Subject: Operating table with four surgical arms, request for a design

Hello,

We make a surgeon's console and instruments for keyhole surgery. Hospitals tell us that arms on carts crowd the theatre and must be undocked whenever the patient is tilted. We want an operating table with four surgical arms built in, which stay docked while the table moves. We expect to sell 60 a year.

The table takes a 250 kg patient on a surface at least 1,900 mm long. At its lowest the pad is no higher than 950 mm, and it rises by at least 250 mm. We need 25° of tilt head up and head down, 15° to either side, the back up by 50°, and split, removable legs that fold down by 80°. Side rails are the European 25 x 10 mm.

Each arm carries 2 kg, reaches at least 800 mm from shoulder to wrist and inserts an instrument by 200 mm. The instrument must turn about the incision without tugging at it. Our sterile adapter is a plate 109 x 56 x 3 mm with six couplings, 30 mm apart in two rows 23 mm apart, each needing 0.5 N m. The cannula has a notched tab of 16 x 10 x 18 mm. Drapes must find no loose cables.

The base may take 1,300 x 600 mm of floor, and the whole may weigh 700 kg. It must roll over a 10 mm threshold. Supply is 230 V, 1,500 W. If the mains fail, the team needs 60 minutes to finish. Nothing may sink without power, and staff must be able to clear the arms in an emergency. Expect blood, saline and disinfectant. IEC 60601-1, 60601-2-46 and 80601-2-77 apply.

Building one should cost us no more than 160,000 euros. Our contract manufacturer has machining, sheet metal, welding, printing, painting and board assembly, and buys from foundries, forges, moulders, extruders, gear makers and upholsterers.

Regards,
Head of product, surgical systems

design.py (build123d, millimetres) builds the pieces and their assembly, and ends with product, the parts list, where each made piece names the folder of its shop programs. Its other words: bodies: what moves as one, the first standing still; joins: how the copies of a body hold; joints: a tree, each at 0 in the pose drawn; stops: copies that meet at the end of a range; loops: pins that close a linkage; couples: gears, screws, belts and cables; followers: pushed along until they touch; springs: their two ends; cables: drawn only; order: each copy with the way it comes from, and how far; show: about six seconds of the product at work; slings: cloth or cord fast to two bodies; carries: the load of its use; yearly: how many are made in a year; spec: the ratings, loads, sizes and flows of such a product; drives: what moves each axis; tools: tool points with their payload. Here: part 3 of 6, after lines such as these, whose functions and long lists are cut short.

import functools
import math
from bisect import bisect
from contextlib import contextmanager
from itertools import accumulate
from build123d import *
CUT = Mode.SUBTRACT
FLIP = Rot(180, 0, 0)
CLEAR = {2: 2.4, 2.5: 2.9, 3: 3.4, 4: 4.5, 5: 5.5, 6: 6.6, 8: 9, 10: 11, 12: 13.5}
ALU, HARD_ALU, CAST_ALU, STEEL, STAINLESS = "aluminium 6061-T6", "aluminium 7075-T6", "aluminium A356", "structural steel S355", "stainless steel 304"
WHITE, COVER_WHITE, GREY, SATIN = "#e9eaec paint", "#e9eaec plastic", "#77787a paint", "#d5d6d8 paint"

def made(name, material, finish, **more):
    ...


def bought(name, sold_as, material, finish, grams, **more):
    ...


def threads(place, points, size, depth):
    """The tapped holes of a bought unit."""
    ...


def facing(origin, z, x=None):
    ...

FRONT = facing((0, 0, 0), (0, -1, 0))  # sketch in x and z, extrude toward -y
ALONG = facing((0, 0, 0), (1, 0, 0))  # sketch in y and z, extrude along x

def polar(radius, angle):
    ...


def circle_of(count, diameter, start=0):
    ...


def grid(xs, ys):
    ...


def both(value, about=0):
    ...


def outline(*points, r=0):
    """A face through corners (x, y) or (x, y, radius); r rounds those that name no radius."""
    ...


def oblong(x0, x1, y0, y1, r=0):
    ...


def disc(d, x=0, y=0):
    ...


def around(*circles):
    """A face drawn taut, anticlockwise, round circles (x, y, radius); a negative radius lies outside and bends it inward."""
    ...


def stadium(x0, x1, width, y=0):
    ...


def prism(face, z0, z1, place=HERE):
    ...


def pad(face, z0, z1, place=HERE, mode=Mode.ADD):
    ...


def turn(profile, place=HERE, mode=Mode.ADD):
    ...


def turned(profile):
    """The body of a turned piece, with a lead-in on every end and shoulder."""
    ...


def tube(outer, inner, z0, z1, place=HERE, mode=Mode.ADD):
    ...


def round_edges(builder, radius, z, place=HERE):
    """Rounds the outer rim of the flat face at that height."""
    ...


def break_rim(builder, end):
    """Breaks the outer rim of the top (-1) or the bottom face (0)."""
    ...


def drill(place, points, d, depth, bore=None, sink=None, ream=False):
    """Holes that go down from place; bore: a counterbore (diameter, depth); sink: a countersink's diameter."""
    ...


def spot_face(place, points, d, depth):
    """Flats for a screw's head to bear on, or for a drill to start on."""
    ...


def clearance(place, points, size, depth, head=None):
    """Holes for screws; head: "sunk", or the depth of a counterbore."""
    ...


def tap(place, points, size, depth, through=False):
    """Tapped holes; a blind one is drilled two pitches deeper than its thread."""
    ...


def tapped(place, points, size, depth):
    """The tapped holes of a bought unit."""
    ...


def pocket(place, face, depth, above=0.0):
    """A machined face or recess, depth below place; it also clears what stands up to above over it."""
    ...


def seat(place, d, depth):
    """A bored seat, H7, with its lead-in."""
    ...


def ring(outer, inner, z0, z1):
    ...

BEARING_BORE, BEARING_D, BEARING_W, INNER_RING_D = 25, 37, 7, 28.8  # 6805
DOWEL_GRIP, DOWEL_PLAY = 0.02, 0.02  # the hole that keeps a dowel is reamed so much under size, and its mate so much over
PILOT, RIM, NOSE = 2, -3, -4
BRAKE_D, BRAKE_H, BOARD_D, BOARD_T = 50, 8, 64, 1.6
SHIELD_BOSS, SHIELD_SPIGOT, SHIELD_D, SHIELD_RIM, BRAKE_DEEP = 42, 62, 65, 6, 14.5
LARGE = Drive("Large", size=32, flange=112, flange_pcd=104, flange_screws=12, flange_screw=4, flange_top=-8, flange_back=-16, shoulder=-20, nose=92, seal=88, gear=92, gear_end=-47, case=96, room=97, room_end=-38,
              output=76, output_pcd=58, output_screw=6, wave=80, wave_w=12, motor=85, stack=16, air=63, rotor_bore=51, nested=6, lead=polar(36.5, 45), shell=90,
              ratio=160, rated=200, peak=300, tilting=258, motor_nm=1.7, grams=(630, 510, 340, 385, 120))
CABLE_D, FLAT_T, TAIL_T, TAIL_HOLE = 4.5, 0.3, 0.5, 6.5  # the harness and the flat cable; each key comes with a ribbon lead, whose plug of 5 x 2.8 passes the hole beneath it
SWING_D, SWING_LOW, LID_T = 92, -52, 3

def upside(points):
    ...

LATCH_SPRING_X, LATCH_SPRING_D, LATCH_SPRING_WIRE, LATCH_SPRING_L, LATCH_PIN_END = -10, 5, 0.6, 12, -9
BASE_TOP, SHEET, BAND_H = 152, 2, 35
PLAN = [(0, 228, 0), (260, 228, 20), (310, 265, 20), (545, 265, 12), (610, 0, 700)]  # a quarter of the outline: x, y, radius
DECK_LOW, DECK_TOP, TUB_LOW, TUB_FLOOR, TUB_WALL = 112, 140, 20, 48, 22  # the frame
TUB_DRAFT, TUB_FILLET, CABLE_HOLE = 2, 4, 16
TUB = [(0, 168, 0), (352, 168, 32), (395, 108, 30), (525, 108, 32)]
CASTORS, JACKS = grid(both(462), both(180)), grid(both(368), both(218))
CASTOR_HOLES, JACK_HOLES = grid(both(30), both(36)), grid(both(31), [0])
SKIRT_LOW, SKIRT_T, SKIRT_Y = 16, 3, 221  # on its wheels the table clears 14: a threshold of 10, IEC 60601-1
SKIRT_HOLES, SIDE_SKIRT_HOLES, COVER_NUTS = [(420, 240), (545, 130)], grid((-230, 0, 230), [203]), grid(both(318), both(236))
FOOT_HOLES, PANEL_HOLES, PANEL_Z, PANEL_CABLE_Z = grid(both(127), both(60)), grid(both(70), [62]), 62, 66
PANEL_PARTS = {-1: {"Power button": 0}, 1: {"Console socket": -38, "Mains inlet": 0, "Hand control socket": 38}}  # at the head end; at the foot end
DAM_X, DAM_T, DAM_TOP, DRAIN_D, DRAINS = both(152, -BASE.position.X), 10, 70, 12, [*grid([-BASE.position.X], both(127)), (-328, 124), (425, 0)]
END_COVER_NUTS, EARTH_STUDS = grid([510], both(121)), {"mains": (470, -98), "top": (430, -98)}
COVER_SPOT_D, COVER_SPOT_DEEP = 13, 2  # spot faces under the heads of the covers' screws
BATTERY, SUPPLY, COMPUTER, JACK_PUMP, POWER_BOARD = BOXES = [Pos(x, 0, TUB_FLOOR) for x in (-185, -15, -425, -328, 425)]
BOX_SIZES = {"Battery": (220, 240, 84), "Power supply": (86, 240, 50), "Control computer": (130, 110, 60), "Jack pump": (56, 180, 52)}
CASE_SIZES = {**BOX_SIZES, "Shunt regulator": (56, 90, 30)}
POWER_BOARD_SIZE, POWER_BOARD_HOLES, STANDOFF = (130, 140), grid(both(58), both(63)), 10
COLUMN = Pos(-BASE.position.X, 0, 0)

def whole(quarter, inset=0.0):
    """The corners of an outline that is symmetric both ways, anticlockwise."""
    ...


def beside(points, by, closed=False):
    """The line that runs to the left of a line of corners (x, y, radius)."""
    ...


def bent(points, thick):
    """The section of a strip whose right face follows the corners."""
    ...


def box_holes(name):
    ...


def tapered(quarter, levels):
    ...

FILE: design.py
def base_skin():
    skin = tapered(PLAN, [(DECK_LOW, 12), (DECK_TOP, 11)]) + tapered(TUB, [(TUB_LOW, TUB_DRAFT), (DECK_LOW, 0)])
    return skin.fillet(TUB_FILLET, skin.faces().filter_by(Plane.XY).sort_by(Axis.Z)[1].inner_wires()[0].edges())


def base_room():
    room = tapered(TUB, [(TUB_FLOOR, TUB_WALL + 3), (DECK_TOP, TUB_WALL)])
    room = room.fillet(TUB_FILLET, room.faces().sort_by(Axis.Z)[0].edges())
    half = [(DAM_T / 2 + 2 * TUB_FILLET, TUB_FLOOR - 5, 0), (DAM_T / 2 + 2 * TUB_FILLET, TUB_FLOOR - 0.5, 0), (DAM_T / 2, TUB_FLOOR + 1, TUB_FILLET), (DAM_T / 2 - 1, DAM_TOP, 3)]
    dam = outline(*half, *[(-x, z, r) for x, z, r in half[::-1]])
    return room - [prism(dam, -200, 200, Pos(x, 0) * FRONT) for x in DAM_X]


def panel_face(end):
    """The end of the tub, which leans by its draft."""
    return Rot(0, 0, 90 - 90 * end) * Pos(TUB[-1][0], 0, DECK_LOW) * Rot(0, math.degrees(math.atan(TUB_DRAFT / (DECK_LOW - TUB_LOW))), 0) * facing((0, 0, -DECK_LOW), (1, 0, 0))


@made("Base frame", "cast iron", "black paint")
def make_base_frame():
    top, under, floor = Pos(0, 0, DECK_TOP), Pos(0, 0, DECK_LOW) * FLIP, Pos(0, 0, TUB_FLOOR)
    with BuildPart() as frame:
        add(base_skin())
        add(base_room(), mode=CUT)
        pocket(COLUMN * floor, oblong(-142, 142, -122, 122, 11), 1)
        tap(COLUMN * floor * Pos(0, 0, -1), FOOT_HOLES, 10, TUB_FLOOR - TUB_LOW - 1, through=True)
        tap(under, [(x + u, y + v) for x, y in CASTORS for u, v in CASTOR_HOLES] + [(x + u, y + v) for x, y in JACKS for u, v in JACK_HOLES], 8, 16)
        tap(top, [(sx * x, sy * y) for x, y in SKIRT_HOLES for sx, sy in grid((1, -1), (1, -1))] + SIDE_SKIRT_HOLES + upside(SIDE_SKIRT_HOLES), 5, 10)
        clearance(top, COVER_NUTS + END_COVER_NUTS, 6, DECK_TOP - DECK_LOW)
        spot_face(under, upside(COVER_NUTS + END_COVER_NUTS), COVER_SPOT_D, COVER_SPOT_DEEP)
        drill(top, JACKS, CABLE_HOLE, DECK_TOP - DECK_LOW)
        tap(top, list(EARTH_STUDS.values()), 4, 8)
        for name, place in zip(BOX_SIZES, BOXES):
            tap(place, box_holes(name), 5, 10)
        tap(POWER_BOARD, POWER_BOARD_HOLES, 3, 8)
        drill(Pos(0, 0, TUB_LOW) * FLIP, upside(DRAINS), DRAIN_D, TUB_FLOOR - TUB_LOW + 1)
        for end, parts in PANEL_PARTS.items():
            tap(panel_face(end), PANEL_HOLES, 5, 9)
            drill(panel_face(end), grid(parts.values(), [PANEL_CABLE_Z]), CABLE_HOLE, TUB_WALL + 5)
    return frame.part


COLLAR_Z, SEAM_X, SEAM_GAP, SEAM_LAP = 440, 390, 2, 10
SHROUDS = {"Inner": (147, 143, 225, COLLAR_Z), "Lower": (153, 149, BASE_TOP, COLLAR_Z), "Upper": (158, 154, 345, COLLAR_Z)}  # half length, half width, from, to
SHROUD_T, BEVEL, COLLAR_T = 1.5, 16, 4
SHROUD_SCREWS, SHROUD_SCREW_Y = {"Inner": (), "Lower": (38, 183), "Upper": (20, 60)}, 5  # beside each seam: over the shroud's lower edge, and off the seam


def shroud_line(name):
    x, y, *_ = SHROUDS[name]
    return [(x, 0.1, 0), (x, y - BEVEL, 3), (x - BEVEL, y, 3), (BEVEL - x, y, 3), (-x, y - BEVEL, 3), (-x, 0.1, 0)]


def shroud_plan(name, inset=0):
    line = shroud_line(name)[1:-1]
    return outline(*beside([*line, *[(-x, -y, r) for x, y, r in line]], inset, closed=True))


@made("Base cover", STAINLESS, "stainless steel")
def make_base_cover():
    """With the top raised it lifts along the column, with the shrouds, over battery, supply and computer."""
    with BuildPart() as cover:
        pad(outline(*whole(PLAN)), 0, SHEET)
        pad(shroud_plan("Lower", 3), 0, SHEET, COLUMN, CUT)
        pad(oblong(SEAM_X - SEAM_GAP / 2, 700, -300, 300), 0, SHEET, mode=CUT)
        break_rim(cover, -1)
    return cover.part


@made("End cover", STAINLESS, "stainless steel")
def make_end_cover():
    """It comes off alone, over the fuses."""
    with BuildPart() as cover:
        pad(outline(*whole(PLAN)), 0, SHEET)
        pad(oblong(-700, SEAM_X + SEAM_GAP / 2, -300, 300), 0, SHEET, mode=CUT)
        break_rim(cover, -1)
    return cover.part


@made("Seam strip", STAINLESS, "stainless steel")
def make_seam_strip():
    """Welded under the end cover, it tucks under the base cover and carries the gasket."""
    with BuildPart() as strip:
        pad(oblong(*both(SEAM_LAP, SEAM_X), *both(PLAN[2][1] - SHEET - 0.5), 2), 0, SHEET)
    return strip.part


bought("Seam gasket", "silicone sealing cord 2.3 x 2, 530 long", "silicone rubber", "#8a8b8d rubber", 3)(lambda: prism(oblong(*both(SEAM_GAP / 2 + 0.15, SEAM_X), *both(PLAN[2][1])), 0, SHEET))
bought("Shroud wiper", "self-adhesive wiper strip 4.5 x 8, 1130 long", "rubber EPDM foam", "black rubber", 15)(lambda: prism(shroud_plan("Lower", SHROUD_T) - shroud_plan("Inner"), COLLAR_Z - 9, COLLAR_Z - 1))


SIDE_BAND = [(SEAM_X - 0.2, PLAN[2][1], 0), *PLAN[2:0:-1], *[(-x, y, r) for x, y, r in PLAN[1:3]], (0.2 - SEAM_X, PLAN[2][1], 0)]
END_BAND = [(SEAM_X + 0.2, -PLAN[3][1], 0), (PLAN[3][0], -PLAN[3][1], PLAN[3][2]), PLAN[4], PLAN[3], (SEAM_X + 0.2, PLAN[3][1], 0)]


def folded(line, thick, height):
    with BuildPart() as strip:
        pad(bent(line, thick), 0, height)
        break_rim(strip, 0)
    return strip.part


@made("Side band", STAINLESS, "stainless steel")
def make_side_band():
    return folded(SIDE_BAND, SHEET, BAND_H - SHEET)


@made("End band", STAINLESS, "stainless steel")
def make_end_band():
    return folded(END_BAND, SHEET, BAND_H - SHEET)


def shroud_end(name):
    return facing((SHROUDS[name][0], 0, 0), (1, 0, 0))


def screwed_shroud(name):
    with BuildPart() as shroud:
        pad(bent(shroud_line(name), SHROUD_T), 0, SHROUDS[name][3] - SHROUDS[name][2])
        break_rim(shroud, 0)
        break_rim(shroud, -1)
        clearance(Rot(0, 0, 180) * shroud_end(name), grid([-SHROUD_SCREW_Y], SHROUD_SCREWS[name]), 2.5, SHROUD_T)
    return shroud.part


@made("Shroud tab", STAINLESS, "stainless steel")
def make_shroud_tab():
    """Welded inside one half of a shroud, it takes a screw of the other."""
    with BuildPart() as tab:
        pad(oblong(-11, 11, -8, 8, 2), 0, SHEET)
        tap(Pos(0, 0, SHEET), [(-SHROUD_SCREW_Y, 0)], 2.5, SHEET, through=True)
    return tab.part


@made("Inner shroud", STAINLESS, "stainless steel")
def make_inner_shroud():
    return folded(shroud_line("Inner"), SHROUD_T, SHROUDS["Inner"][3] - SHROUDS["Inner"][2])


@made("Lower shroud", STAINLESS, "stainless steel")
def make_lower_shroud():
    return screwed_shroud("Lower")


@made("Upper shroud", STAINLESS, "stainless steel")
def make_upper_shroud():
    return screwed_shroud("Upper")


def skirt_corner(side):
    top = DECK_TOP + SKIRT_T
    with BuildPart() as skirt:
        pad(outline(*whole(PLAN, 3)), SKIRT_LOW, top)
        pad(outline(*whole(PLAN, 3 + SKIRT_T)), SKIRT_LOW, DECK_TOP, mode=CUT)
        pad(outline((305, 0), (535, 0), (535, 120), (490, 228), (330, 228), (330, 246), (305, 246)), DECK_TOP - 1, top, mode=CUT)
        pad(outline((312, top), (312, 114), (395, 44, 30), (402, SKIRT_LOW), (700, SKIRT_LOW), (700, top)), -300, -0.2, FRONT, Mode.INTERSECT)
        pad(outline((-20, 0), (140, 0), (118, 94, 8), (-20, 94)), 500, 700, ALONG, CUT)
        clearance(Pos(0, 0, top), SKIRT_HOLES, 5, SKIRT_T)
        if side < 0:
            mirror(about=Plane.XZ, mode=Mode.REPLACE)
    return skirt.part


@made("Left skirt corner", "ASA", "#121212 plastic")
def make_left_skirt_corner():
    return skirt_corner(1)


@made("Right skirt corner", "ASA", "#121212 plastic")
def make_right_skirt_corner():
    return skirt_corner(-1)


SIDE_SKIRT = [(SKIRT_Y, SKIRT_LOW, 0), (SKIRT_Y, DECK_TOP + SHEET, 4), (SKIRT_Y - 26, DECK_TOP + SHEET, 0)]
SIDE_SKIRT_L, SKIRT_FLANGE_L, SKIRT_STEP = 646, 500, DECK_LOW - 2


@made("Side skirt", "aluminium 5052-H32", "#121212 paint")
def make_side_skirt():
    with BuildPart() as skirt:
        pad(bent(SIDE_SKIRT, SHEET), *both(SKIRT_FLANGE_L / 2), ALONG)
        pad(oblong(SKIRT_Y - SHEET, SKIRT_Y, SIDE_SKIRT[0][1], SKIRT_STEP), *both(SIDE_SKIRT_L / 2), ALONG)
        break_rim(skirt, 0)
        clearance(Pos(0, 0, DECK_TOP + SHEET), SIDE_SKIRT_HOLES, 5, SHEET)
    return skirt.part


PANEL_DEPTH, GASKET_W, GASKET_T = 50, 6, 4


def panel_mouth(margin=0):
    return oblong(*both(58 + margin), *both(21 + margin, PANEL_Z), 3 + margin)


def end_panel(end):
    """Its ends stand on the frame, and set the squeeze of the gasket between them; paint seals its pores."""
    with BuildPart() as panel:
        pad(oblong(-81, 81, *both(24, PANEL_Z), 5), 0, PANEL_DEPTH)
        round_edges(panel, 2, PANEL_DEPTH)
        pad(oblong(-81, 81, *both(22 + GASKET_W, PANEL_Z), 5), 0, GASKET_T + 4)
        pad(oblong(*both(59 + GASKET_W), 0, 2 * PANEL_Z), 0, GASKET_T, mode=CUT)
        pad(panel_mouth(), 0, PANEL_DEPTH - 3, mode=CUT)
        drill(Pos(0, 0, PANEL_DEPTH), grid(PANEL_PARTS[end].values(), [PANEL_Z]), 24.5, 3)
        clearance(Pos(0, 0, PANEL_DEPTH), PANEL_HOLES, 5, PANEL_DEPTH, PANEL_DEPTH - 5)
    return panel.part


@made("End panel", "PA12", "#8a8b8d paint")
def make_end_panel():
    return end_panel(-1)


@made("Socket panel", "PA12", "#8a8b8d paint")
def make_socket_panel():
    return end_panel(1)


bought("Panel gasket", "self-adhesive closed-cell sealing strip 6 x 6, 340 long", "rubber EPDM foam", "black rubber", 2)(lambda: prism(panel_mouth(GASKET_W + 0.5) - panel_mouth(0.5), 0, GASKET_T))  # drawn squeezed, its ends bonded together


def panel_part(height):
    with BuildPart() as part:
        turn([(0, -28), (22, -28), (22, -12), (24, -12), (24, 0), (30, 0), (30, 2), (22, 2), (22, height), (0, height)])
    return part.part


def panel_thread(male, start, end):
    return [{"male": male, "d": 24, "pitch": 1, "from": [0, 0, start], "to": [0, 0, end]}]


bought("Power button", "sealed panel push button M24 x 1, IP67, latching, two poles, 48 V", "stainless steel", "stainless steel", 30, threads=panel_thread(True, 0, -12))(lambda: panel_part(3))
bought("Mains inlet", "sealed locking mains inlet M24 x 1, IP67, 250 V 16 A, with earth contact, two 10 A fuses and potted lead", "nylon", "black plastic", 30, threads=panel_thread(True, 0, -12))(lambda: panel_part(6))
bought("Console socket", "sealed push-pull data socket M24 x 1, 8 poles, with 4 kV network isolator", "brass", "nickel", 35, threads=panel_thread(True, 0, -12))(lambda: panel_part(4))
bought("Hand control socket", "sealed push-pull socket M24 x 1, 5 poles", "brass", "nickel", 30, threads=panel_thread(True, 0, -12))(lambda: panel_part(4))
bought("Panel nut", "panel nut M24 x 1, 29 across flats", "brass", "nickel", 9, threads=panel_thread(False, 0, 4))(lambda: prism(outline(*circle_of(6, 33.5)) - disc(24), 0, 4))


def cable_bush(*bores, oversize=0.4):
    body = CABLE_HOLE + oversize
    with BuildPart() as bush:
        turn([(0, 2), (body + 2.6, 2), (body + 2.6, 0), (body, 0), (body, -10), (0, -10)])
        for d, x in bores:
            pad(disc(d, x), -10, 2, mode=CUT)
    return bush.part


GROMMETS = {"Mains grommet": ((7, 2), (3, -4)), "Signal grommet": ((5, 0),), "Button grommet": ((3, 0),)}  # each cable's diameter and place
PANEL_GROMMETS = {"Mains inlet": "Mains grommet", "Console socket": "Signal grommet", "Hand control socket": "Signal grommet", "Power button": "Button grommet"}
bought("Cable bush", "push-in cable bush 16 x 12 x 10", "rubber", "black rubber", 1.5)(functools.partial(cable_bush, (12, 0)))
for _name, _bores in GROMMETS.items():
    _oversize = round((CABLE_HOLE - _bores[0][0]) / 7, 1)  # the hole squeezes its wall by an eighth
    bought(_name, f"push-in split sealing grommet 16 x 10, IP67, for {' and '.join(str(d) for d, _ in _bores)} mm cable", "rubber EPDM", "black rubber", 2.5)(functools.partial(cable_bush, *_bores, oversize=_oversize))


LUG_T, LUG_WIRE = 1.6, (14, 0, 2.1)


@bought("Earth lug", "bare ring terminal 2.5 mm2, M4", "copper, tinned", "tin", 1.2)
def make_earth_lug():
    with BuildPart() as lug:
        pad(stadium(0, 5, 8) - disc(4.3), 0, LUG_T)
        pad(oblong(-2.1, 2.1, 0, 4.2, 1.5), 7, LUG_WIRE[0], ALONG)
    return lug.part


def cased(name):
    length, width, height = CASE_SIZES[name]
    with BuildPart() as box:
        pad(oblong(*both(length / 2), *both(width / 2), 4), 0, height)
        pad(oblong(*both(length / 2), *both(width / 2 + 16), 4), 0, 3)
        tapped(Pos(0, 0, 3), box_holes(name), CLEAR[5], 3)
    return box.part


bought("Battery", "LiFePO4 battery, 12 cells, 38.4 V 22 Ah, with protection, remote switch, and a 3 A charger on its own input, which runs from 46 V up", "steel case", "blue plastic", 8500)(lambda: cased("Battery"))
bought("Power supply", "enclosed medical power supply, 230 V to 48 V, 1500 W, with ORing output", "aluminium case", "aluminium", 1600)(lambda: cased("Power supply"))
bought("Control computer", "fanless control computer, 30 to 60 V, 40 W, five CAN FD masters", "aluminium case", "dark grey paint", 1100)(lambda: cased("Control computer"))
bought("Jack pump", "hydraulic power pack, 48 V 100 W, 100 bar, four outlets with lock valves, tank and bus driver", "aluminium and steel", "aluminium", 1900)(lambda: cased("Jack pump"))
bought("Shunt regulator", "potted shunt regulator for 48 V drives, IP65, clamps at 52 V into its own 8.2 ohm resistor, 5 kJ a minute, with lead", "aluminium case", "aluminium", 300)(lambda: cased("Shunt regulator"))


@made("Power board", "FR4", "green")
def make_power_board():
    with BuildPart() as board:
        pad(oblong(*both(POWER_BOARD_SIZE[0] / 2), *both(POWER_BOARD_SIZE[1] / 2), 3), 0, BOARD_T)
        drill(Pos(0, 0, BOARD_T), POWER_BOARD_HOLES, 3.2, BOARD_T)
    return board.part


bought("Board spacer", "spacer sleeve 3.2 x 6 x 10", "nylon", "white plastic", 0.3)(lambda: ring(6, 3.2, 0, STANDOFF))
NUT_H = BASE_TOP - SHEET - DECK_TOP
bought("Weld standoff", "weld standoff M6 x 10, stainless", STAINLESS, "stainless steel", 10, threads=threads(FLIP, [(0, 0)], 6, NUT_H))(lambda: ring(14, 6, 0, NUT_H))

CASTOR, JACK = "twin-wheel swivel castor 75, 300 kg, plate 80 x 92", "hydraulic floor lock cylinder, bore 28, stroke 20, spring return, 6 kN at 100 bar"
WHEEL_D, TRAIL, JACK_STROKE, WHEEL_LIFT = 75, 18, 20, 2
WHEEL = Pos(TRAIL, 0, WHEEL_D / 2 + WHEEL_LIFT) * FRONT


@bought("Castor fork", CASTOR, "steel", "zinc steel", 900)
def make_castor_fork():
    with BuildPart() as fork:
        pad(oblong(-40, 40, -46, 46, 8), DECK_LOW - 5, DECK_LOW)
        tapped(Pos(0, 0, DECK_LOW), CASTOR_HOLES, CLEAR[8], 5)
        tube(52, 0, DECK_LOW - 24, DECK_LOW - 5)
        pad(around((TRAIL, WHEEL_D / 2 + WHEEL_LIFT, 14), (0, DECK_LOW - 30, 20)), -8, 8, FRONT)
        tube(14.1, 0, -9, 9, WHEEL, CUT)
    return fork.part


@bought("Castor wheels", CASTOR, "polyurethane on steel", "#1a1a1a plastic", 600)
def make_castor_wheels():
    with BuildPart() as wheels:
        turn([(0, -27), (WHEEL_D, -27, 5), (WHEEL_D, -8.2, 3), (14, -8.2), (14, 8.2), (WHEEL_D, 8.2, 3), (WHEEL_D, 27, 5), (0, 27)], WHEEL)
    return wheels.part


@bought("Jack", JACK, "steel", "black paint", 820)
def make_jack():
    with BuildPart() as jack:
        pad(stadium(-22, 22, 42), DECK_LOW - 8, DECK_LOW)
        turn([(0, DECK_LOW - 8), (44, DECK_LOW - 8), (44, 10 + JACK_STROKE), (22.06, 10 + JACK_STROKE), (22.06, 45), (28.1, 45), (28.1, 50 + JACK_STROKE + 1), (0, 50 + JACK_STROKE + 1)])
        tapped(Pos(0, 0, DECK_LOW), JACK_HOLES, CLEAR[8], 8)
    return jack.part


@bought("Jack foot", JACK, "steel", "black paint", 270)
def make_jack_foot():
    with BuildPart() as foot:
        turn([(0, 0), (48, 0), (48, 10), (22, 10), (22, 45), (28, 45), (28, 50), (0, 50)])
    return foot.part


# ---------------------------------------------------------------- column and tilt head

PIVOT_Z, TILT, LIFT = 660, 15.3, 300
TOP = Pos(0, 0, PIVOT_Z) * Rot(0, -TILT, 0)
FOOT_LOW, FOOT_T, MAST_W, MAST_WALL, MAST_R, MAST_TOP = TUB_FLOOR - 1, 20, 100, 10, 15, 556
MAST_LOW, GUIDE_SEAT, MAST_CABLE = FOOT_LOW + FOOT_T, MAST_W / 2 - 2, 110
GUIDE_W, GUIDE_ROOM, GUIDE_H, GUIDE_BLOCKS, GUIDE_SCREWS = 23, 0.5, 40, (118, 214), range(106, MAST_TOP, 60)
GUIDE_L, GUIDE_ROWS = 480, both(17.5)
GUIDE_HOLES = grid(GUIDE_ROWS, GUIDE_ROWS)
# The column's moment bears sideways on the guides, both ways: each block has two dowels between its screws, and a shim closes each rail's groove
BLOCK_DOWELS, BLOCK_DOWEL_D, BLOCK_DOWEL_IN, RAIL_SHIM_H = grid(GUIDE_ROWS, [0]), 6, 7, 5
SLIDE_DOWELS = [(x, z + y) for z in GUIDE_BLOCKS for x, y in BLOCK_DOWELS]
# The cheeks stand inside the slides, so that the arm carriers swing past them when the top tilts sideways.
SLIDE_IN, SLIDE_T, SLIDE_TOP, UPRIGHT_LOW, UPRIGHT_W = GUIDE_SEAT + GUIDE_H, 25, 325, 260, 80
SLIDE_OUT, UPRIGHT_IN, BRIDGE_LOW, BRIDGE_T = SLIDE_IN + SLIDE_T, SLIDE_IN - SLIDE_T, 566, 24
BRIDGE_HOLES, LIFT_HOLES, UPRIGHT_HOLES = grid((-24, 0, 24), [BRIDGE_LOW + BRIDGE_T / 2]), circle_of(4, 50, 45), grid(both(27), (272, 292, 312))
SHIM_T = 1.5
SHROUD_LAG = COLLAR_Z - SLIDE_TOP  # the shrouds rest until the slides reach their collar
PIN_D, BUSH_D, BUSH_L, PIN_HOLES = 30, 36, 28, circle_of(4, 52, 45)
TRUNNION, TRUNNION_PLAY, LEVER, SPINE = (-100, 150), 0.8, -100, 32
GIMBAL_HEAD, GIMBAL_FOOT, CRANK_T, CROSS_HEAD, CROSS_FOOT, CROSS_T = -246, 98, 20, -318, 100, SLIDE_T
CRANK_HOLES, CRANK_DOWELS, CRANK_PIN, ANCHOR_PIN, SIDE_PLANE = grid(both(22), both(22)), grid([0], both(22)), (-70, -75), (125, -62), -292
SPIGOT_D, SPIGOT_L, TILT_PIN_D, TILT_PIN_L = 25, 20.2, 16, 2 * SPINE + 0.2
SHUNT_X, SHUNT_LEAD_Z = 88, MAST_LOW + 24  # the shunt regulator stands on the mast foot, which takes its heat


@made("Mast foot", STEEL, "black paint")
def make_mast_foot():
    with BuildPart() as foot:
        pad(oblong(-140, 140, -120, 120, 12), 0, FOOT_T)
        clearance(Pos(0, 0, FOOT_T), FOOT_HOLES, 10, FOOT_T)
        clearance(FLIP, LIFT_HOLES, 8, FOOT_T, "sunk")
        tap(Pos(SHUNT_X, 0, FOOT_T), box_holes("Shunt regulator"), 5, 10)
    return foot.part


@made("Mast", STEEL, "black paint")
def make_mast():
    with BuildPart() as mast:
        pad(oblong(*both(MAST_W / 2), *both(MAST_W / 2), MAST_R) - oblong(*both(MAST_W / 2 - MAST_WALL), *both(MAST_W / 2 - MAST_WALL), MAST_R - MAST_WALL), MAST_LOW, MAST_TOP)
        for angle in (0, 180):
            face = Rot(0, 0, angle) * FRONT
            pocket(face * Pos(0, 0, MAST_W / 2), oblong(-GUIDE_W / 2, GUIDE_W / 2 + GUIDE_ROOM, MAST_LOW - 15, MAST_TOP + 15, 10.5), MAST_W / 2 - GUIDE_SEAT)  # the rail bears on one shoulder, and through its shim on the other
            tap(face * Pos(0, 0, GUIDE_SEAT), grid([0], GUIDE_SCREWS), 6, GUIDE_SEAT - MAST_W / 2 + MAST_WALL, through=True)
        drill(ALONG * Pos(0, 0, MAST_W / 2), [(0, MAST_CABLE)], CABLE_HOLE, MAST_WALL)
    return mast.part


GUIDE = f"profile rail 25, {GUIDE_L} long, with two standard carriages with pin holes, 26.5 kN"


@bought("Column rail", GUIDE, "bearing steel", "bright steel", 1540)
def make_column_rail():
    with BuildPart() as rail:
        pad(oblong(*both(GUIDE_W / 2), MAST_TOP - GUIDE_L, MAST_TOP), 0, 22)
        clearance(Pos(0, 0, 22), grid([0], GUIDE_SCREWS), 6, 22, 9)
    return rail.part


@bought("Rail shim", f"precision shim strip {RAIL_SHIM_H} x {GUIDE_ROOM}, {GUIDE_L} long, hardened steel, in steps of 0.01", "spring steel", "bright steel", 9.4)
def make_rail_shim():
    """Chosen at assembly so that the rail fills its groove without play, and bonded to the shoulder."""
    with BuildPart() as shim:
        pad(oblong(GUIDE_W / 2, GUIDE_W / 2 + GUIDE_ROOM, MAST_TOP - GUIDE_L, MAST_TOP), 0, RAIL_SHIM_H)
    return shim.part


@bought("Column block", GUIDE, "bearing steel", "bright steel", 510, threads=threads(Pos(0, 0, GUIDE_H), GUIDE_HOLES, 6, 8))
def make_column_block():
    with BuildPart() as block:
        pad(oblong(-24, 24, -42, 42), 5.5, GUIDE_H)
        pad(oblong(*both(GUIDE_W / 2 + 0.03), -50, 50), 0, 22.03, mode=CUT)
        tapped(Pos(0, 0, GUIDE_H), GUIDE_HOLES, 6, 8)
        drill(Pos(0, 0, GUIDE_H), BLOCK_DOWELS, BLOCK_DOWEL_D + DOWEL_PLAY, BLOCK_DOWEL_IN + 1, sink=BLOCK_DOWEL_D + 1)
    return block.part


bought("Heavy washer", "heavy washer DIN 7349 M6, 17 x 3", "steel", "zinc steel", 4.6)(lambda: ring(17, 6.4, 0, 3))


@made("Column slide", STEEL, "#6d6e70 paint")
def make_column_slide():
    """In x and height; through holes only, so that one shape serves both sides."""
    top = Pos(0, 0, SLIDE_T)
    with BuildPart() as slide:
        pad(outline((-130, 74, 10), (70, 74, 10), (70, SLIDE_TOP, 4), (-70, SLIDE_TOP, 4), (-130, 200, 30)), 0, SLIDE_T)
        clearance(top, [(x, z + y) for z in GUIDE_BLOCKS for x, y in GUIDE_HOLES], 6, SLIDE_T)
        clearance(top, UPRIGHT_HOLES, 10, SLIDE_T)
        drill(top, [TRUNNION], 20, SLIDE_T, ream=True)
        drill(top, SLIDE_DOWELS, BLOCK_DOWEL_D - DOWEL_GRIP, SLIDE_T, ream=True)
    return slide.part

@made("Column cheek", STEEL, "#6d6e70 paint")
def make_column_cheek():
    top, half = Pos(0, 0, SLIDE_T), UPRIGHT_W / 2
    with BuildPart() as cheek:
        pad(outline((-half, UPRIGHT_LOW, 3), (half, UPRIGHT_LOW, 3), (half, PIVOT_Z + half, half - 1), (-half, PIVOT_Z + half, half - 1)), 0, SLIDE_T)
        pocket(FLIP, oblong(-14, 14, -MAST_TOP - 8, 20 - UPRIGHT_LOW, 8.5), 9)  # the rail runs here
        pocket(top, oblong(-2 * half, 2 * half, UPRIGHT_LOW - 20, SLIDE_TOP + 1), SHIM_T)
        tap(top * Pos(0, 0, -SHIM_T), UPRIGHT_HOLES, 10, SLIDE_T - SHIM_T, through=True)
        clearance(top, BRIDGE_HOLES, 10, SLIDE_T)
        seat(top * Pos(0, PIVOT_Z), PIN_D, SLIDE_T)
        tap(top * Pos(0, PIVOT_Z), PIN_HOLES, 6, SLIDE_T, through=True)
    return cheek.part


@made("Slide shim", STAINLESS, "stainless steel")
def make_slide_shim():
    """Ground at assembly to the gap between cheek and slide, so that the screws put no load on the guide blocks."""
    with BuildPart() as shim:
        pad(oblong(*both(UPRIGHT_W / 2), UPRIGHT_LOW, SLIDE_TOP, 3), 0, SHIM_T)
        clearance(Pos(0, 0, SHIM_T), UPRIGHT_HOLES, 10, SHIM_T)
    return shim.part


@made("Column bridge", STEEL, "#6d6e70 paint")
def make_column_bridge():
    with BuildPart() as bridge:
        pad(oblong(-38, 38, *both(UPRIGHT_IN), 2), BRIDGE_LOW, BRIDGE_LOW + BRIDGE_T)
        clearance(Pos(0, 0, BRIDGE_LOW + BRIDGE_T), [(0, 0)], 12, BRIDGE_T, 13)
        for angle in (0, 180):
            tap(Rot(0, 0, angle) * FRONT * Pos(0, 0, UPRIGHT_IN), BRIDGE_HOLES, 10, 18)
    return bridge.part


@made("Collar", STAINLESS, "stainless steel")
def make_collar():
    """The edges of the cheeks guide it."""
    x, y = UPRIGHT_W / 2 + 1, SLIDE_IN + 1
    with BuildPart() as collar:
        pad(shroud_plan("Upper"), 0, COLLAR_T)
        pad(outline(*whole([(0, y + 11, 0), (x - 7, y + 11, 2), (x - 7, y, 1), (x, y, 1), (x, 78, 2), (138, 78, 6)])), 0, COLLAR_T, mode=CUT)
    return collar.part


BELLOWS_FOLDS, BELLOWS_NECK = 3, -104


@bought("Bellows", "split rectangular bellows 300 x 290 to 470 x 310, with hook-and-loop seam, opens to 480", "coated fabric", "#14141f rubber", 420)
def make_bellows():
    """It closes the tilt head from the collar up to the cross members and arm carriers, against fluids and fingers."""
    def rim(share, fold, wall):
        x0, x1, y = (a + (b - a) * share for a, b in zip((-152, 152, 147), (CROSS_HEAD - CROSS_T - 6, CROSS_FOOT + CROSS_T + 2, CARRIER_IN)))
        place = Pos(0, 0, COLLAR_Z + COLLAR_T + (PIVOT_Z - COLLAR_Z - COLLAR_T) * share) * Rot(0, -TILT * share, 0) * Pos(0, 0, BELLOWS_NECK * share)
        return oblong(x0 + wall * (6 if 0 < share < 1 else 1), x1 - fold - wall, *both(y - fold - wall), 24 - 14 * share).outer_wire().moved(place)

    with BuildPart() as bellows:
        for mode, wall in ((Mode.ADD, 0), (CUT, 2)):
            rims = [rim(k / (2 * BELLOWS_FOLDS), 7 * (k % 2), wall) for k in range(2 * BELLOWS_FOLDS + 1)]
            add(Solid.make_loft([*rims, rims[-1].moved(Pos(way(TOP, (0, 0, BEAM_LOW - BELLOWS_NECK))))], ruled=True), mode=mode)
    return bellows.part


def actuator_case(d, start, end, piston, stroke_from, stroke, rod=None):
    """An actuator along z; its piston meets both ends of its chamber."""
    gland = (rod or piston - 8) + 0.06
    turn([(0, start), (d, start), (d, end), (gland, end), (gland, stroke_from + stroke + 10), (piston + 0.06, stroke_from + stroke + 10), (piston + 0.06, stroke_from), (0, stroke_from)])


def actuator_rod(piston, start, end, rod=None):
    turn([(0, start), (piston, start), (piston, start + 10), (rod or piston - 8, start + 10), (rod or piston - 8, end), (0, end)])


LIFT_FORCES, TILT_FORCES = (12, 15), (25, 30)  # kN, rated and peak
LIFTER_D, TILTER_D, BALL_NUT_D, ROD_END_D, ROD_END_L = 75, 70, 48, 24, 56  # the tilt rod ends in an eye on a shank that passes the gimbal's slot
LIFTER, TILTER = (f"ball screw actuator, 48 V {watts} W, {rated} kN, {peak} kN peak, stroke {stroke}, with brake and absolute encoder" for watts, (rated, peak), stroke in ((350, LIFT_FORCES, LIFT), (150, TILT_FORCES, 100)))
SIDE_D, SIDE_BORE, SIDE_ROD = 50, 40, 18  # at 160 bar it pushes 20 kN and pulls 16, which is 850 N m on the shortest lever
ROLLER = f"hydraulic cylinder {SIDE_BORE} x {SIDE_ROD}, stroke 50, 160 bar, 240 peak, with two lock valves in its base and an absolute position sensor"


@bought("Lift actuator", LIFTER, "aluminium and steel", "aluminium", 7500, threads=threads(Pos(0, 0, MAST_LOW) * FLIP, LIFT_HOLES, 8, 16))
def make_lift_actuator():
    with BuildPart() as case:
        actuator_case(LIFTER_D, MAST_LOW, MAST_TOP, BALL_NUT_D, 215, LIFT)
        tapped(Pos(0, 0, MAST_LOW) * FLIP, LIFT_HOLES, 8, 16)
    return case.part


@bought("Lift rod", LIFTER, "steel", "chrome", 2200, threads=threads(Pos(0, 0, BRIDGE_LOW), [(0, 0)], 12, 24))
def make_lift_rod():
    with BuildPart() as rod:
        actuator_rod(BALL_NUT_D, 215, BRIDGE_LOW)
        tapped(Pos(0, 0, BRIDGE_LOW), [(0, 0)], 12, 24)
    return rod.part


def tilt_span(tilt):
    x, z = polar(LEVER, tilt)
    return math.hypot(x - TRUNNION[0], PIVOT_Z + z - TRUNNION[1])


def tilt_arm(tilt):
    """From the pivot square to the tilt actuator's line."""
    x, z = polar(LEVER, tilt)
    return abs(x * (PIVOT_Z - TRUNNION[1]) + z * TRUNNION[0]) / tilt_span(tilt)


def side_span(roll):
    y, z = polar(math.hypot(*ANCHOR_PIN), math.degrees(math.atan2(ANCHOR_PIN[1], ANCHOR_PIN[0])) + roll)
    return math.hypot(y - CRANK_PIN[0], z - CRANK_PIN[1])


TILT_RANGE, SIDE_RANGE = 30, 20
TILT_STROKE, SIDE_STROKE = (tilt_span(TILT_RANGE) - tilt_span(TILT), tilt_span(-TILT_RANGE) - tilt_span(TILT)), (side_span(-SIDE_RANGE) - side_span(0), side_span(SIDE_RANGE) - side_span(0))


def eye(outer, bore, width, z):
    tube(outer, 0, *both(width / 2), Pos(0, 0, z) * FRONT)
    tube(bore + 0.05, 0, *both(width), Pos(0, 0, z) * FRONT, CUT)


@bought("Tilt actuator", TILTER, "aluminium and steel", "aluminium", 6600)
def make_tilt_actuator():
    shoulder = SLIDE_IN - TRUNNION_PLAY / 2
    with BuildPart() as case:
        actuator_case(TILTER_D, -40, 350, BALL_NUT_D, 210 + TILT_STROKE[0], TILT_STROKE[1] - TILT_STROKE[0])
        turn([(0, -SLIDE_OUT), (19.96, -SLIDE_OUT), (19.96, -shoulder), (34, -shoulder), (34, shoulder), (19.96, shoulder), (19.96, SLIDE_OUT), (0, SLIDE_OUT)], FRONT)
    return case.part


@bought("Tilt rod", TILTER, "steel", "chrome", 1700)
def make_tilt_rod():
    with BuildPart() as rod:
        actuator_rod(BALL_NUT_D, 210, tilt_span(TILT) - ROD_END_L)
        tube(ROD_END_D, 0, tilt_span(TILT) - ROD_END_L, tilt_span(TILT) - 12)
        eye(36, TILT_PIN_D, 25.6, tilt_span(TILT))
    return rod.part


@bought("Side actuator", ROLLER, "steel", "black paint", 1300)
def make_side_actuator():
    with BuildPart() as case:
        actuator_case(SIDE_D, 22, 146, SIDE_BORE, 96 + SIDE_STROKE[0], SIDE_STROKE[1] - SIDE_STROKE[0], SIDE_ROD)
        tube(SIDE_ROD, 0, 0, 24)
        eye(40, SPIGOT_D, 19.8, 0)
    return case.part


@bought("Side rod", ROLLER, "steel", "chrome", 350)
def make_side_rod():
    with BuildPart() as rod:
        actuator_rod(SIDE_BORE, 96, side_span(0) - 9, SIDE_ROD)
        eye(40, SPIGOT_D, 19.8, side_span(0))
    return rod.part


bought("Large washer", "large or penny washer ISO7093 M10, 30 x 2.5, zinc steel", "mild steel", "zinc steel", 12)(lambda: ring(30, 10.5, 0, 2.5))


def spigot(at, start, shoulder):
    """The boss and pin that carry an eye of the side actuator."""
    tube(34, 0, start, shoulder, Pos(*at))
    tube(SPIGOT_D, 0, shoulder, shoulder + SPIGOT_L, Pos(*at))
    tap(Pos(0, 0, shoulder + SPIGOT_L), [at], 10, 16)


@bought("Pivot bush", "flanged bronze bush 30 x 36 x 30", "sintered bronze", "bronze", 75)
def make_pivot_bush():
    with BuildPart() as bush:
        turn([(PIN_D + 0.04, 1.9), (44, 1.9), (44, 0), (BUSH_D + 0.04, 0), (BUSH_D + 0.04, -BUSH_L), (PIN_D + 0.04, -BUSH_L)])
    return bush.part


@made("Pivot pin", "alloy steel 42CrMo4", "blackened steel")
def make_pivot_pin():
    end = -SLIDE_T - BUSH_L
    with BuildPart() as pin:
        turned([(0, 8), (66, 8), (66, 0), (PIN_D - 0.02, 0), (PIN_D - 0.02, end + 1), (PIN_D - 2, end), (0, end)])
        clearance(Pos(0, 0, 8), PIN_HOLES, 6, 8)
    return pin.part


@made("Tilt pin", "alloy steel 42CrMo4", "blackened steel")
def make_tilt_pin():
    """It carries the eye of the tilt rod; its head and a screwed washer keep it in the gimbal."""
    with BuildPart() as pin:
        turned([(0, 4), (24, 4), (24, 0), (TILT_PIN_D - 0.03, 0), (TILT_PIN_D - 0.03, -TILT_PIN_L), (0, -TILT_PIN_L)])
        tap(Pos(0, 0, -TILT_PIN_L) * FLIP, [(0, 0)], 10, 16)
    return pin.part


GIMBAL_BUSHES = [facing((0, 2 - UPRIGHT_IN, 0), (0, -1, 0)), facing((0, UPRIGHT_IN - 2, 0), (0, 1, 0)), facing((GIMBAL_FOOT, 0, 0), (1, 0, 0))]
CRANK = facing((GIMBAL_HEAD, 0, 0), (-1, 0, 0), (0, -1, 0))
CRANK_HUB, CRANK_BOSS = GIMBAL_HEAD - CROSS_HEAD - 2, GIMBAL_HEAD - SIDE_PLANE - 10


@made("Gimbal", STEEL, "#6d6e70 paint")
def make_gimbal():
    arm = UPRIGHT_IN - 2
    half = [(GIMBAL_HEAD, -SPINE, 2), (-SPINE, -SPINE, 12), (-SPINE, -arm, 2), (SPINE, -arm, 2), (SPINE, -SPINE, 12), (GIMBAL_FOOT, -SPINE, 2)]
    with BuildPart() as gimbal:
        pad(outline(*half, *[(x, -y, r) for x, y, r in half[::-1]]), -SPINE, SPINE)
        pad(oblong(*both(46, LEVER), -13, 13, 10.5), -SPINE, SPINE, mode=CUT)
        for place in GIMBAL_BUSHES:
            seat(place, BUSH_D, BUSH_L + 2)
        drill(FRONT * Pos(0, 0, SPINE), [(LEVER, 0)], TILT_PIN_D, 2 * SPINE, ream=True)
        tap(CRANK, CRANK_HOLES, 8, 18)
        drill(CRANK, CRANK_DOWELS, 10 - DOWEL_GRIP, 15, ream=True)
    return gimbal.part


@made("Side tilt crank", STEEL, "#6d6e70 paint")
def make_side_tilt_crank():
    pin = (-CRANK_PIN[0], CRANK_PIN[1])
    with BuildPart() as crank:
        pad(around((22, 22, 10), (-22, 22, 10), (-22, -22, 10), (*pin, 19)), 0, CRANK_T)
        tube(44, 0, CRANK_T, CRANK_HUB)
        spigot(pin, CRANK_T, CRANK_BOSS)
        seat(Pos(0, 0, CRANK_HUB), BUSH_D, BUSH_L + 2)
        clearance(Pos(0, 0, CRANK_T), CRANK_HOLES, 8, CRANK_T)
        drill(FLIP, CRANK_DOWELS, 10 + DOWEL_PLAY, 15.5, ream=True)
    return crank.part


# ---------------------------------------------------------------- top frame: x along the top, z up from the pivot

BEAM_LOW, BEAM_TOP, DECK_T, PAD_TOP, BEAM_IN, BEAM_OUT, TONGUE_IN = -36, 96, 8, 181, 205, 250, 185
CARRIER_X, ROOT_X, ROOT_Y, ROOT_Z = (CROSS_HEAD + CROSS_FOOT) / 2, 164, 215, -122
CARRIER_IN, ROOT_CAP_D, ROOT_CAP_RIM, ROOT_CAP_H, ROOT_CAP_WALL, BEAM_SKIN = 156, 87, 4.4, 12, 1.5, 3
ROOT_DOME_D, ROOT_MOUTH_D = 79, 78
CROSS_X, CROSS_Y, POST_Y = (CROSS_FOOT - CROSS_HEAD + CROSS_T) / 2, (168, 190), 186
CARRIER_BOLTS, POST_BOLTS = grid((-80, 0, 80), [220]), grid(both(35), [POST_Y])
BAR_TOP, BAR_T = ROOT_Z + SWING_LOW - 2, 24
BACK_X, LEG_X, HINGE_Z, KNUCKLE_R, HEAD_HINGE = -365, 195, 58, 38, (-973, 68)
BACK_END, LEG_JOINT, LEG_TIP, EXTENSION_END, HEAD_END = -682, 284, 805, -950, -1232
RAIL_Z, RAIL_SPACER, RAIL_SECTION = 73, 19, (25, 10)  # European side rail, 25 x 10
RAILS = {"Short rail": (236, (-55, 55)), "Back rail": (275, (-75, 66)), "Seat rail": (510, (-166, 0, 166)), "Leg rail": (464, (-180, 130))}  # length, screws
RAIL_AT = {"head": ("Short rail", -1116), "extension": ("Short rail", -824), "back": ("Back rail", -522), "seat": ("Seat rail", -84), "leg": ("Leg rail", 604)}
DECKS = {"head": (-1234, -1000, (-1190, -1040)), "extension": (-952, -684, (-900, -740)), "back": (-680, -407, (-620, -460)), "seat": (-323, 202, (-190, 10)), "leg": (262, 864, (340, 560, 770))}  # 26 stay between back and seat with the back raised
DECK_Y, PAD_W = 228, 500
# A hinge drive reaches round the tongue of the beam that it turns: its foot lies in a pocket of the seat beam, its gear inboard of the tongue, and its output runs through the tongue into a bush in the seat beam.
# The last stage has a ring of 50 teeth of module 1.5 and five planets 40 wide: 150 MPa at the root at the rated torque. Its z runs inboard from the pocket's floor
HINGE_HOLES, HINGE_DOWELS, HINGE_CASE_HOLES, HINGE_FLOOR, TONGUE_R = circle_of(4, 52, 45), circle_of(4, 52), grid((128, 143), both(17)), BEAM_OUT - 12, 37
HINGE_RATED, HINGE_PEAK, HINGE_GEAR_D, HINGE_OUTPUT_D, HINGE_DOWEL_IN, HINGE_DOWEL_PLAY = 600, 1200, 90, 68, 14, 0.08
HINGE_FOOT, HINGE_W, HINGE_MOTOR_END, HINGE_FACE, HINGE_END, HINGE_SCREW_SEAT = (46, 156), 56, 118, HINGE_FLOOR - TONGUE_IN, 125, 14
# The head section locks in steps: on each side a pawl drops into a notched disc. Both hands hold the section by its corners and lift the release handles there.
# 800 N on the middle of the pad put 2440 N on each tooth: 320 MPa in a hardened land that yields at 1250, and 250 MPa in the pawl screw's shoulder. Either side holds it alone.
NOTCH_STEP, NOTCHES, NOTCH_W, NOTCH_R, LOCK_D, LOCK_T, LOCK_BOSS, AXLE_D, AXLE_IN = 13, 10, 3.2, 24.2, 52, 10, 30, 24, 8
HEAD_RANGE, STOP_R, TOOTH = (-3 * NOTCH_STEP, 2 * NOTCH_STEP), 20.5, 180 + 1.5 * NOTCH_STEP
LOCK_HOLES, LOCK_DOWELS, LOCK_OUT_HOLES, EAR, LOCK_FACE = circle_of(4, 40)[:2] + [(0, -20)], [polar(20, a) for a in both(45)], circle_of(3, 14), 226, BEAM_OUT - LOCK_T
PLUGS = {"extension": (BACK_END, -1, 8, 76), "leg": (LEG_JOINT, 1, 28, 30)}  # joint, way, underside, the lever's pivot from the joint
BEAM_MID, PLUG_Z = (BEAM_IN + BEAM_OUT) / 2, 77
PLUG_PINS = {"Plug pin": (25, 36, PLUG_Z), "Guide pin": (12, 24, 54)}  # diameter, half length, height: one carries the section, the other keeps it from rolling
# A leg plate has a second catch: a plunger on the inner side of the knuckle, which the guide pin's nose lifts and which drops into its cross hole
PLUNGER_BACK, PLUNGER_PIN, PLUNGER_THREAD, PLUNGER_BITE, PLUNGER_TRAVEL = 13, 5, 16, 3, 4
PLUNGER = Pos(LEG_JOINT - PLUNGER_BACK, PLUG_PINS["Guide pin"][2], TONGUE_IN) * FLIP
RIB_X, RIB_HOLES, HANDLE_D, HANDLE_AT = (400, 740), grid(both(19), [0]), 16, (-1220, 76)
WIRE_D, WIRE_R, WIRE_DROOP = 8, 16, 8
PAWL_T, PAWL_TRAVEL, PAWL_BACK, PAWL_WIRE, PAWL_SPRING, PAWL_SPRING_OUT = 11.8, 7, -17, -26.5, -11, LOCK_FACE + LOCK_T / 2
PAWL_PIN_D, PAWL_PIN_L, PAWL_PIN_IN, PAWL_THREAD, WIRE_IN = 8, 30, 18, 11, 10
TOOTH_PLACE = Pos(*HEAD_HINGE) * Rot(0, 0, TOOTH)
PAWL = TOOTH_PLACE * Pos(24.75, -26) * Rot(0, 0, WIRE_DROOP - TOOTH)  # its pivot lies on the tangent at the tooth, so that no load lifts it
PAWL_SPRING_SEAT = PAWL * facing((PAWL_BACK, PAWL_SPRING, PAWL_SPRING_OUT), (1, 0, 0))


def root_place(x):
    return Pos(x, ROOT_Y, ROOT_Z) * FLIP * Rot(0, 0, -90)


@made("Arm carrier", ALU, GREY)
def make_arm_carrier():
    end, low = CROSS_X + CROSS_T / 2, ROOT_Z - RIM
    with BuildPart() as carrier:
        pad(around((-end + 14, CARRIER_IN + 14, 14), (end - 14, CARRIER_IN + 14, 14), (end - 14, 198, 14), (ROOT_X, ROOT_Y, 62), (82, 256, -22), (-82, 256, -22), (-ROOT_X, ROOT_Y, 62), (-end + 14, 198, 14)), low, BEAM_LOW)
        for x in both(ROOT_X):
            LARGE.housing(root_place(x))
            pad(disc(LARGE.room, x, ROOT_Y), low, ROOT_Z - LARGE.rear + 1, mode=CUT)
            pad(disc(ROOT_MOUTH_D, x, ROOT_Y), low, BEAM_LOW, mode=CUT)
        clearance(Pos(0, 0, low) * FLIP, upside(CARRIER_BOLTS), 10, BEAM_LOW - low, 51)
        tap(Pos(0, 0, BEAM_LOW), grid(both(CROSS_X), CROSS_Y), 10, 22)
        tap(Pos(0, 0, low) * FLIP, upside(POST_BOLTS), 10, 22)
    return carrier.part


@made("Root cap", "PA12", "#77787a plastic")
def make_root_cap():
    """It is bedded in silicone on the arm carrier, over an A1 drive's board; the harness is laid into its notch, on the inner side."""
    flat = BEAM_OUT - BEAM_SKIN - ROOT_Y - 0.3

    def dome(wall):
        return disc(ROOT_DOME_D - 2 * wall) & oblong(-50, 50, -50, flat - wall)

    with BuildPart() as cap:
        pad(disc(ROOT_CAP_D), 0, ROOT_CAP_RIM)
        pad(dome(0), ROOT_CAP_RIM, ROOT_CAP_H)
        pad(disc(SHIELD_D + 2), 0, ROOT_CAP_RIM - ROOT_CAP_WALL, mode=CUT)
        pad(dome(ROOT_CAP_WALL), 0, ROOT_CAP_H - ROOT_CAP_WALL, mode=CUT)
        pad(around((0, 0, CABLE_D / 2 + 0.5), (0, 7.5, CABLE_D / 2 + 0.5)), BOARD_D / 2 - 2, ROOT_CAP_D, FRONT, CUT)
    return cap.part


@made("Lower bar", ALU, "#5c5c5a paint")
def make_lower_bar():
    """Its journals slide into the swing links' outboard bearings, which no anvil reaches, and are bonded there with retaining compound."""
    journal = BEARING_BORE - 0.06
    with BuildPart() as bar:
        pad(around((-50, POST_Y, 18), (50, POST_Y, 18), (ROOT_X, ROOT_Y, 38), (-ROOT_X, ROOT_Y, 38)), BAR_TOP - BAR_T, BAR_TOP)
        round_edges(bar, 8, BAR_TOP - BAR_T)
        pad(stadium(-42, 42, 30, POST_Y), BAR_TOP, ROOT_Z - RIM)
        for x in both(ROOT_X):
            turn([(0, BAR_TOP), (BEARING_BORE + 3, BAR_TOP), (BEARING_BORE + 3, BAR_TOP + 2), (journal, BAR_TOP + 2), (journal, BAR_TOP + 2 + BEARING_W), (0, BAR_TOP + 2 + BEARING_W)], Pos(x, ROOT_Y))
        clearance(Pos(0, 0, BAR_TOP - BAR_T) * FLIP, upside(POST_BOLTS), 10, ROOT_Z - RIM - BAR_TOP + BAR_T, 39)
    return bar.part


TOP_EARTH = Pos(75, 0) * FLIP * Rot(0, 0, 90)


def cross_member(anchor):
    """In y and height."""
    end = BEAM_IN - 2
    lobe = [(80, BEAM_LOW, 12), (104, -84, 16), (144, -84, 16), (144, BEAM_LOW, 9)] if anchor else []
    with BuildPart() as member:
        pad(outline((-end, BEAM_LOW, 2), *lobe, (end, BEAM_LOW, 2), (end, 0, 2), (150, 0, 12), (50, 44, 20), (-50, 44, 20), (-150, 0, 12), (-end, 0, 2)), 0, CROSS_T)
        seat(Pos(0, 0, CROSS_T), PIN_D, CROSS_T)
        tap(Pos(0, 0, CROSS_T), PIN_HOLES, 6, CROSS_T, through=True)
        clearance(facing((0, 0, CROSS_T / 2), (0, 1, 0)), grid([s * y for y in CROSS_Y for s in (1, -1)], [0]), 10, -BEAM_LOW, 11)
        if anchor:
            spigot(ANCHOR_PIN, CROSS_T, CROSS_T + SIDE_PLANE - CROSS_HEAD - 10)
        else:
            tap(TOP_EARTH, [(0, 0)], 4, 8)
    return member.part


@made("Foot cross member", STEEL, GREY)
def make_foot_cross_member():
    return cross_member(False)


@made("Head cross member", STEEL, GREY)
def make_head_cross_member():
    return cross_member(True)


# The beams are sketched in x and height; their z is the distance from the middle of the top.

OUTSIDE = Pos(0, 0, BEAM_OUT)
BEAM_EDGE = facing((0, BEAM_TOP, DECK_Y), (0, 1, 0))
HINGE_DRIVE = f"worm and planetary gear motor for table hinges, 48 V 100 W, {HINGE_RATED} N m, {HINGE_PEAK} N m peak, self-locking, with absolute encoder"
HINGE_PLACES = {"back": Pos(BACK_X, HINGE_Z), "leg": Pos(LEG_X, HINGE_Z) * Rot(0, 0, 180)}


def rail_screws(section):
    name, x = RAIL_AT[section]
    return [(x + u, RAIL_Z) for u in RAILS[name][1]]


def beam_holes(section, through=False):
    tap(OUTSIDE, rail_screws(section), 8, BEAM_OUT - HINGE_FLOOR if through else 14, through)
    tap(BEAM_EDGE, grid(DECKS[section][2], [0]), 5, 9)


def hinge_foot(play=0):
    return oblong(HINGE_FOOT[0] - play, HINGE_FOOT[1] + play, *both(HINGE_W / 2 + play), 11 + play)


@made("Near seat beam", ALU, SATIN)
def make_near_seat_beam():
    with BuildPart() as beam:
        pad(around((BACK_X, HINGE_Z, KNUCKLE_R), (-338, BEAM_LOW + 12, 12), (72, BEAM_LOW + 30, 30), (LEG_X, HINGE_Z, KNUCKLE_R)), BEAM_IN, BEAM_OUT)
        round_edges(beam, 4, BEAM_OUT)
        for place in HINGE_PLACES.values():
            pad(hinge_foot(0.05), BEAM_IN, HINGE_FLOOR, place, CUT)  # its walls take the drive's torque
            seat(place * Pos(0, 0, BEAM_IN) * FLIP, BUSH_D, BUSH_L + 2)
            tap(place * Pos(0, 0, HINGE_FLOOR) * FLIP, upside(HINGE_CASE_HOLES), 6, 7.5)
        pad(oblong(-200, 30, -6, 80, 11), BEAM_IN, HINGE_FLOOR, mode=CUT)
        for x in both(ROOT_X, CARRIER_X):
            pad(oblong(*both(ROOT_DOME_D / 2 + 3, x), BEAM_LOW - 20, BEAM_LOW + 18, 11), BEAM_IN, BEAM_OUT - BEAM_SKIN, mode=CUT)  # room over the A1 driver
            pad(oblong(*both(ROOT_CAP_D / 2 + 11, x), BEAM_LOW - 30, BEAM_LOW + ROOT_CAP_RIM + 0.2, 11), BEAM_IN, BEAM_OUT, mode=CUT)
        tap(facing((CARRIER_X, BEAM_LOW, CARRIER_BOLTS[0][1]), (0, -1, 0)), [(x, 0) for x, _ in CARRIER_BOLTS], 10, 20)
        tap(OUTSIDE, rail_screws("seat"), 8, BEAM_OUT - HINGE_FLOOR, through=True)
        tap(BEAM_EDGE, grid(DECKS["seat"][2], [0]), 5, 9)
    return beam.part


def latch_place(section):
    """On the joint, at the underside; x points into the section that plugs in, z up."""
    x, way, low, *_ = PLUGS[section]
    return facing((x, low, BEAM_MID), (0, 1, 0), (way, 0, 0))


def socket(section):
    x, way, *_ = PLUGS[section]
    for d, length, z in PLUG_PINS.values():
        drill(facing((x, z, BEAM_MID), (way, 0, 0)), [(0, 0)], d, length + 1, ream=True)
    under = latch_place(section) * FLIP
    pocket(under, oblong(-29, 10, -6, 6, 3.2), 6)
    pocket(under, oblong(-29, -14, -8, 8, 3.2), 12)


def plug(section):
    x, way, _, reach = PLUGS[section]
    for d, length, z in PLUG_PINS.values():
        drill(facing((x, z, BEAM_MID), (-way, 0, 0)), [(0, 0)], d, length, ream=True)
    under = latch_place(section) * FLIP
    pocket(under, oblong(-10, reach + 70, -4.2, 4.2, 3.2), 18)
    drill(under * Pos(0, 0, -18), [(reach + 28, 0)], 8, 8)
    drill(OUTSIDE, [(x + way * reach, PLUGS[section][2] + 9)], 5 - DOWEL_GRIP, 40, ream=True)


def plug_pin(name, nose=(1.5, 2), catch=False):
    """One half is pressed into its beam, the other slides into the socket."""
    d, length, _ = PLUG_PINS[name]
    tight = d + round(d / 400, 2)
    with BuildPart() as pin:
        turned([(0, 0), (tight, 0), (tight, length - 1), (d - 0.1, length), (d - 0.1, 2 * length - nose[1]), (d - 2 * nose[0], 2 * length), (0, 2 * length)])
        if catch:
            drill(facing((0, d / 2, length + PLUNGER_BACK), (0, 1, 0)), [(0, 0)], PLUNGER_PIN + 0.5, d)
    return pin.part


@made("Plug pin", "alloy steel 42CrMo4", "blackened steel")
def make_plug_pin():
    return plug_pin("Plug pin")


@made("Guide pin", "alloy steel 42CrMo4", "blackened steel")
def make_guide_pin():
    return plug_pin("Guide pin", (3.5, 7), catch=True)


def hinged_beam(shape, tongue, place):
    """A beam whose tongue lies behind the seat beam, on the output of a hinge drive."""
    pad(shape, BEAM_IN, BEAM_OUT)
    pad(tongue, TONGUE_IN, BEAM_IN - 2)
    pad(tongue & shape, BEAM_IN - 2, BEAM_IN)
    seat(place * Pos(0, 0, TONGUE_IN) * FLIP, PIN_D, BEAM_IN - 2 - TONGUE_IN)
    clearance(place * Pos(0, 0, BEAM_IN - 2), HINGE_HOLES, 8, BEAM_IN - 2 - TONGUE_IN, 8.5)
    drill(place * Pos(0, 0, TONGUE_IN) * FLIP, HINGE_DOWELS, 10 - DOWEL_GRIP, BEAM_IN - 2 - TONGUE_IN, ream=True)  # four dowels are pressed in here, slide into the output and carry the torque


@made("Near back beam", ALU, SATIN)
def make_near_back_beam():
    with BuildPart() as beam:
        hinged_beam(outline((BACK_END, 8, 2), (-412, 8, 6), (-407, HINGE_Z, 20), (-432, BEAM_TOP, 6), (BACK_END, BEAM_TOP, 2)), stadium(BACK_X - 80, BACK_X, 2 * TONGUE_R, HINGE_Z), HINGE_PLACES["back"])
        socket("extension")
        beam_holes("back")
    return beam.part


@made("Near leg knuckle", ALU, SATIN)
def make_near_leg_knuckle():
    with BuildPart() as knuckle:
        hinged_beam(outline((LEG_X + 68, 28, 3), (LEG_JOINT, 28, 2), (LEG_JOINT, BEAM_TOP, 2), (LEG_X + 41, BEAM_TOP, 4), (LEG_X + 41, HINGE_Z, 10)),
                    around((LEG_X, HINGE_Z, TONGUE_R), (LEG_JOINT - 8, 38, 6), (LEG_JOINT - 8, BEAM_TOP - 8, 6)), HINGE_PLACES["leg"])
        socket("leg")
        tap(PLUNGER, [(0, 0)], 10, PLUNGER_THREAD + 1)
        drill(PLUNGER, [(0, 0)], PLUNGER_PIN + 0.2, BEAM_MID - TONGUE_IN, sink=11)
    return knuckle.part


def stop_groove():
    """The head section's stop pin runs from end to end of it."""
    low, high = (180 - angle for angle in HEAD_RANGE[::-1])
    sector = outline((0, 0), polar(60, low), polar(60, (low + high) / 2), polar(60, high))
    return ((disc(2 * STOP_R + 5.2) - disc(2 * STOP_R - 5.2)) & sector) + [disc(5.2, *polar(STOP_R, angle)) for angle in (low, high)]


@made("Near extension beam", ALU, SATIN)
def make_near_extension_beam():
    with BuildPart() as beam:
        pad(around((*HEAD_HINGE, 26), (-940, 39, 10), (-800, 68, 60), (BACK_END - 2, 10, 2), (BACK_END - 2, BEAM_TOP - 2, 2), (-940, BEAM_TOP - 10, 10)), BEAM_IN, BEAM_OUT)
        pad(oblong(HEAD_END, EXTENSION_END, 0, 2 * BEAM_TOP), BEAM_IN, EAR, mode=CUT)
        pad(oblong(HEAD_END, HEAD_HINGE[0] + LOCK_D / 2 + 1, 0, 2 * BEAM_TOP), LOCK_FACE, BEAM_OUT, mode=CUT)
        seat(Pos(*HEAD_HINGE, LOCK_FACE), LOCK_BOSS, LOCK_FACE - EAR)
        pad(stop_groove(), EAR, EAR + 4, Pos(*HEAD_HINGE), CUT)
        tap(Pos(*HEAD_HINGE, LOCK_FACE), LOCK_HOLES, 4, 9)
        drill(Pos(*HEAD_HINGE, LOCK_FACE), LOCK_DOWELS, 5 - DOWEL_GRIP, 8, ream=True)
        plug("extension")
        beam_holes("extension")
    return beam.part


@made("Near head beam", ALU, SATIN)
def make_near_head_beam():
    x, z = HEAD_HINGE
    with BuildPart() as beam:
        pad(around((HEAD_END + 6, 70, 6), (-1042, 55.5, -8.5), (-1028, 47, 3), (x, z, 18), (-1014, BEAM_TOP - 6, 6), (HEAD_END + 3, BEAM_TOP - 3, 3)), BEAM_IN, BEAM_OUT)
        pad(disc(LOCK_D + 4, x, z) + oblong(x - 23, EXTENSION_END, 0, 2 * BEAM_TOP), EAR - 2, BEAM_OUT, mode=CUT)
        pad(outline((PAWL_BACK, 30), (PAWL_BACK, -19.5), (-40, -19.5), (-60, -23), (-60, -60), (40, -60), (40, 30)), LOCK_FACE, BEAM_OUT, PAWL * Rot(0, 0, -PAWL_TRAVEL), CUT)  # the lifted pawl stops on this step
        seat(PAWL * Pos(0, 0, LOCK_FACE), PAWL_PIN_D, PAWL_PIN_IN)
        tap(PAWL * Pos(0, 0, BEAM_IN) * FLIP, [(0, 0)], 6, LOCK_FACE - PAWL_PIN_IN - BEAM_IN, through=True)
        seat(Pos(x, z, EAR - 2), AXLE_D, AXLE_IN)
        drill(PAWL_SPRING_SEAT, [(0, 0)], LATCH_SPRING_D + 0.5, LATCH_SPRING_L)
        clearance(Pos(x, z, BEAM_IN) * FLIP, upside(LOCK_OUT_HOLES), 5, EAR - 2 - AXLE_IN - BEAM_IN)
        drill(Pos(x, z, EAR - 2), [(-STOP_R, 0)], 5 - DOWEL_GRIP, 11, ream=True)
        clearance(OUTSIDE, [HANDLE_AT], 6, BEAM_OUT - BEAM_IN, 31)
        beam_holes("head")
    return beam.part
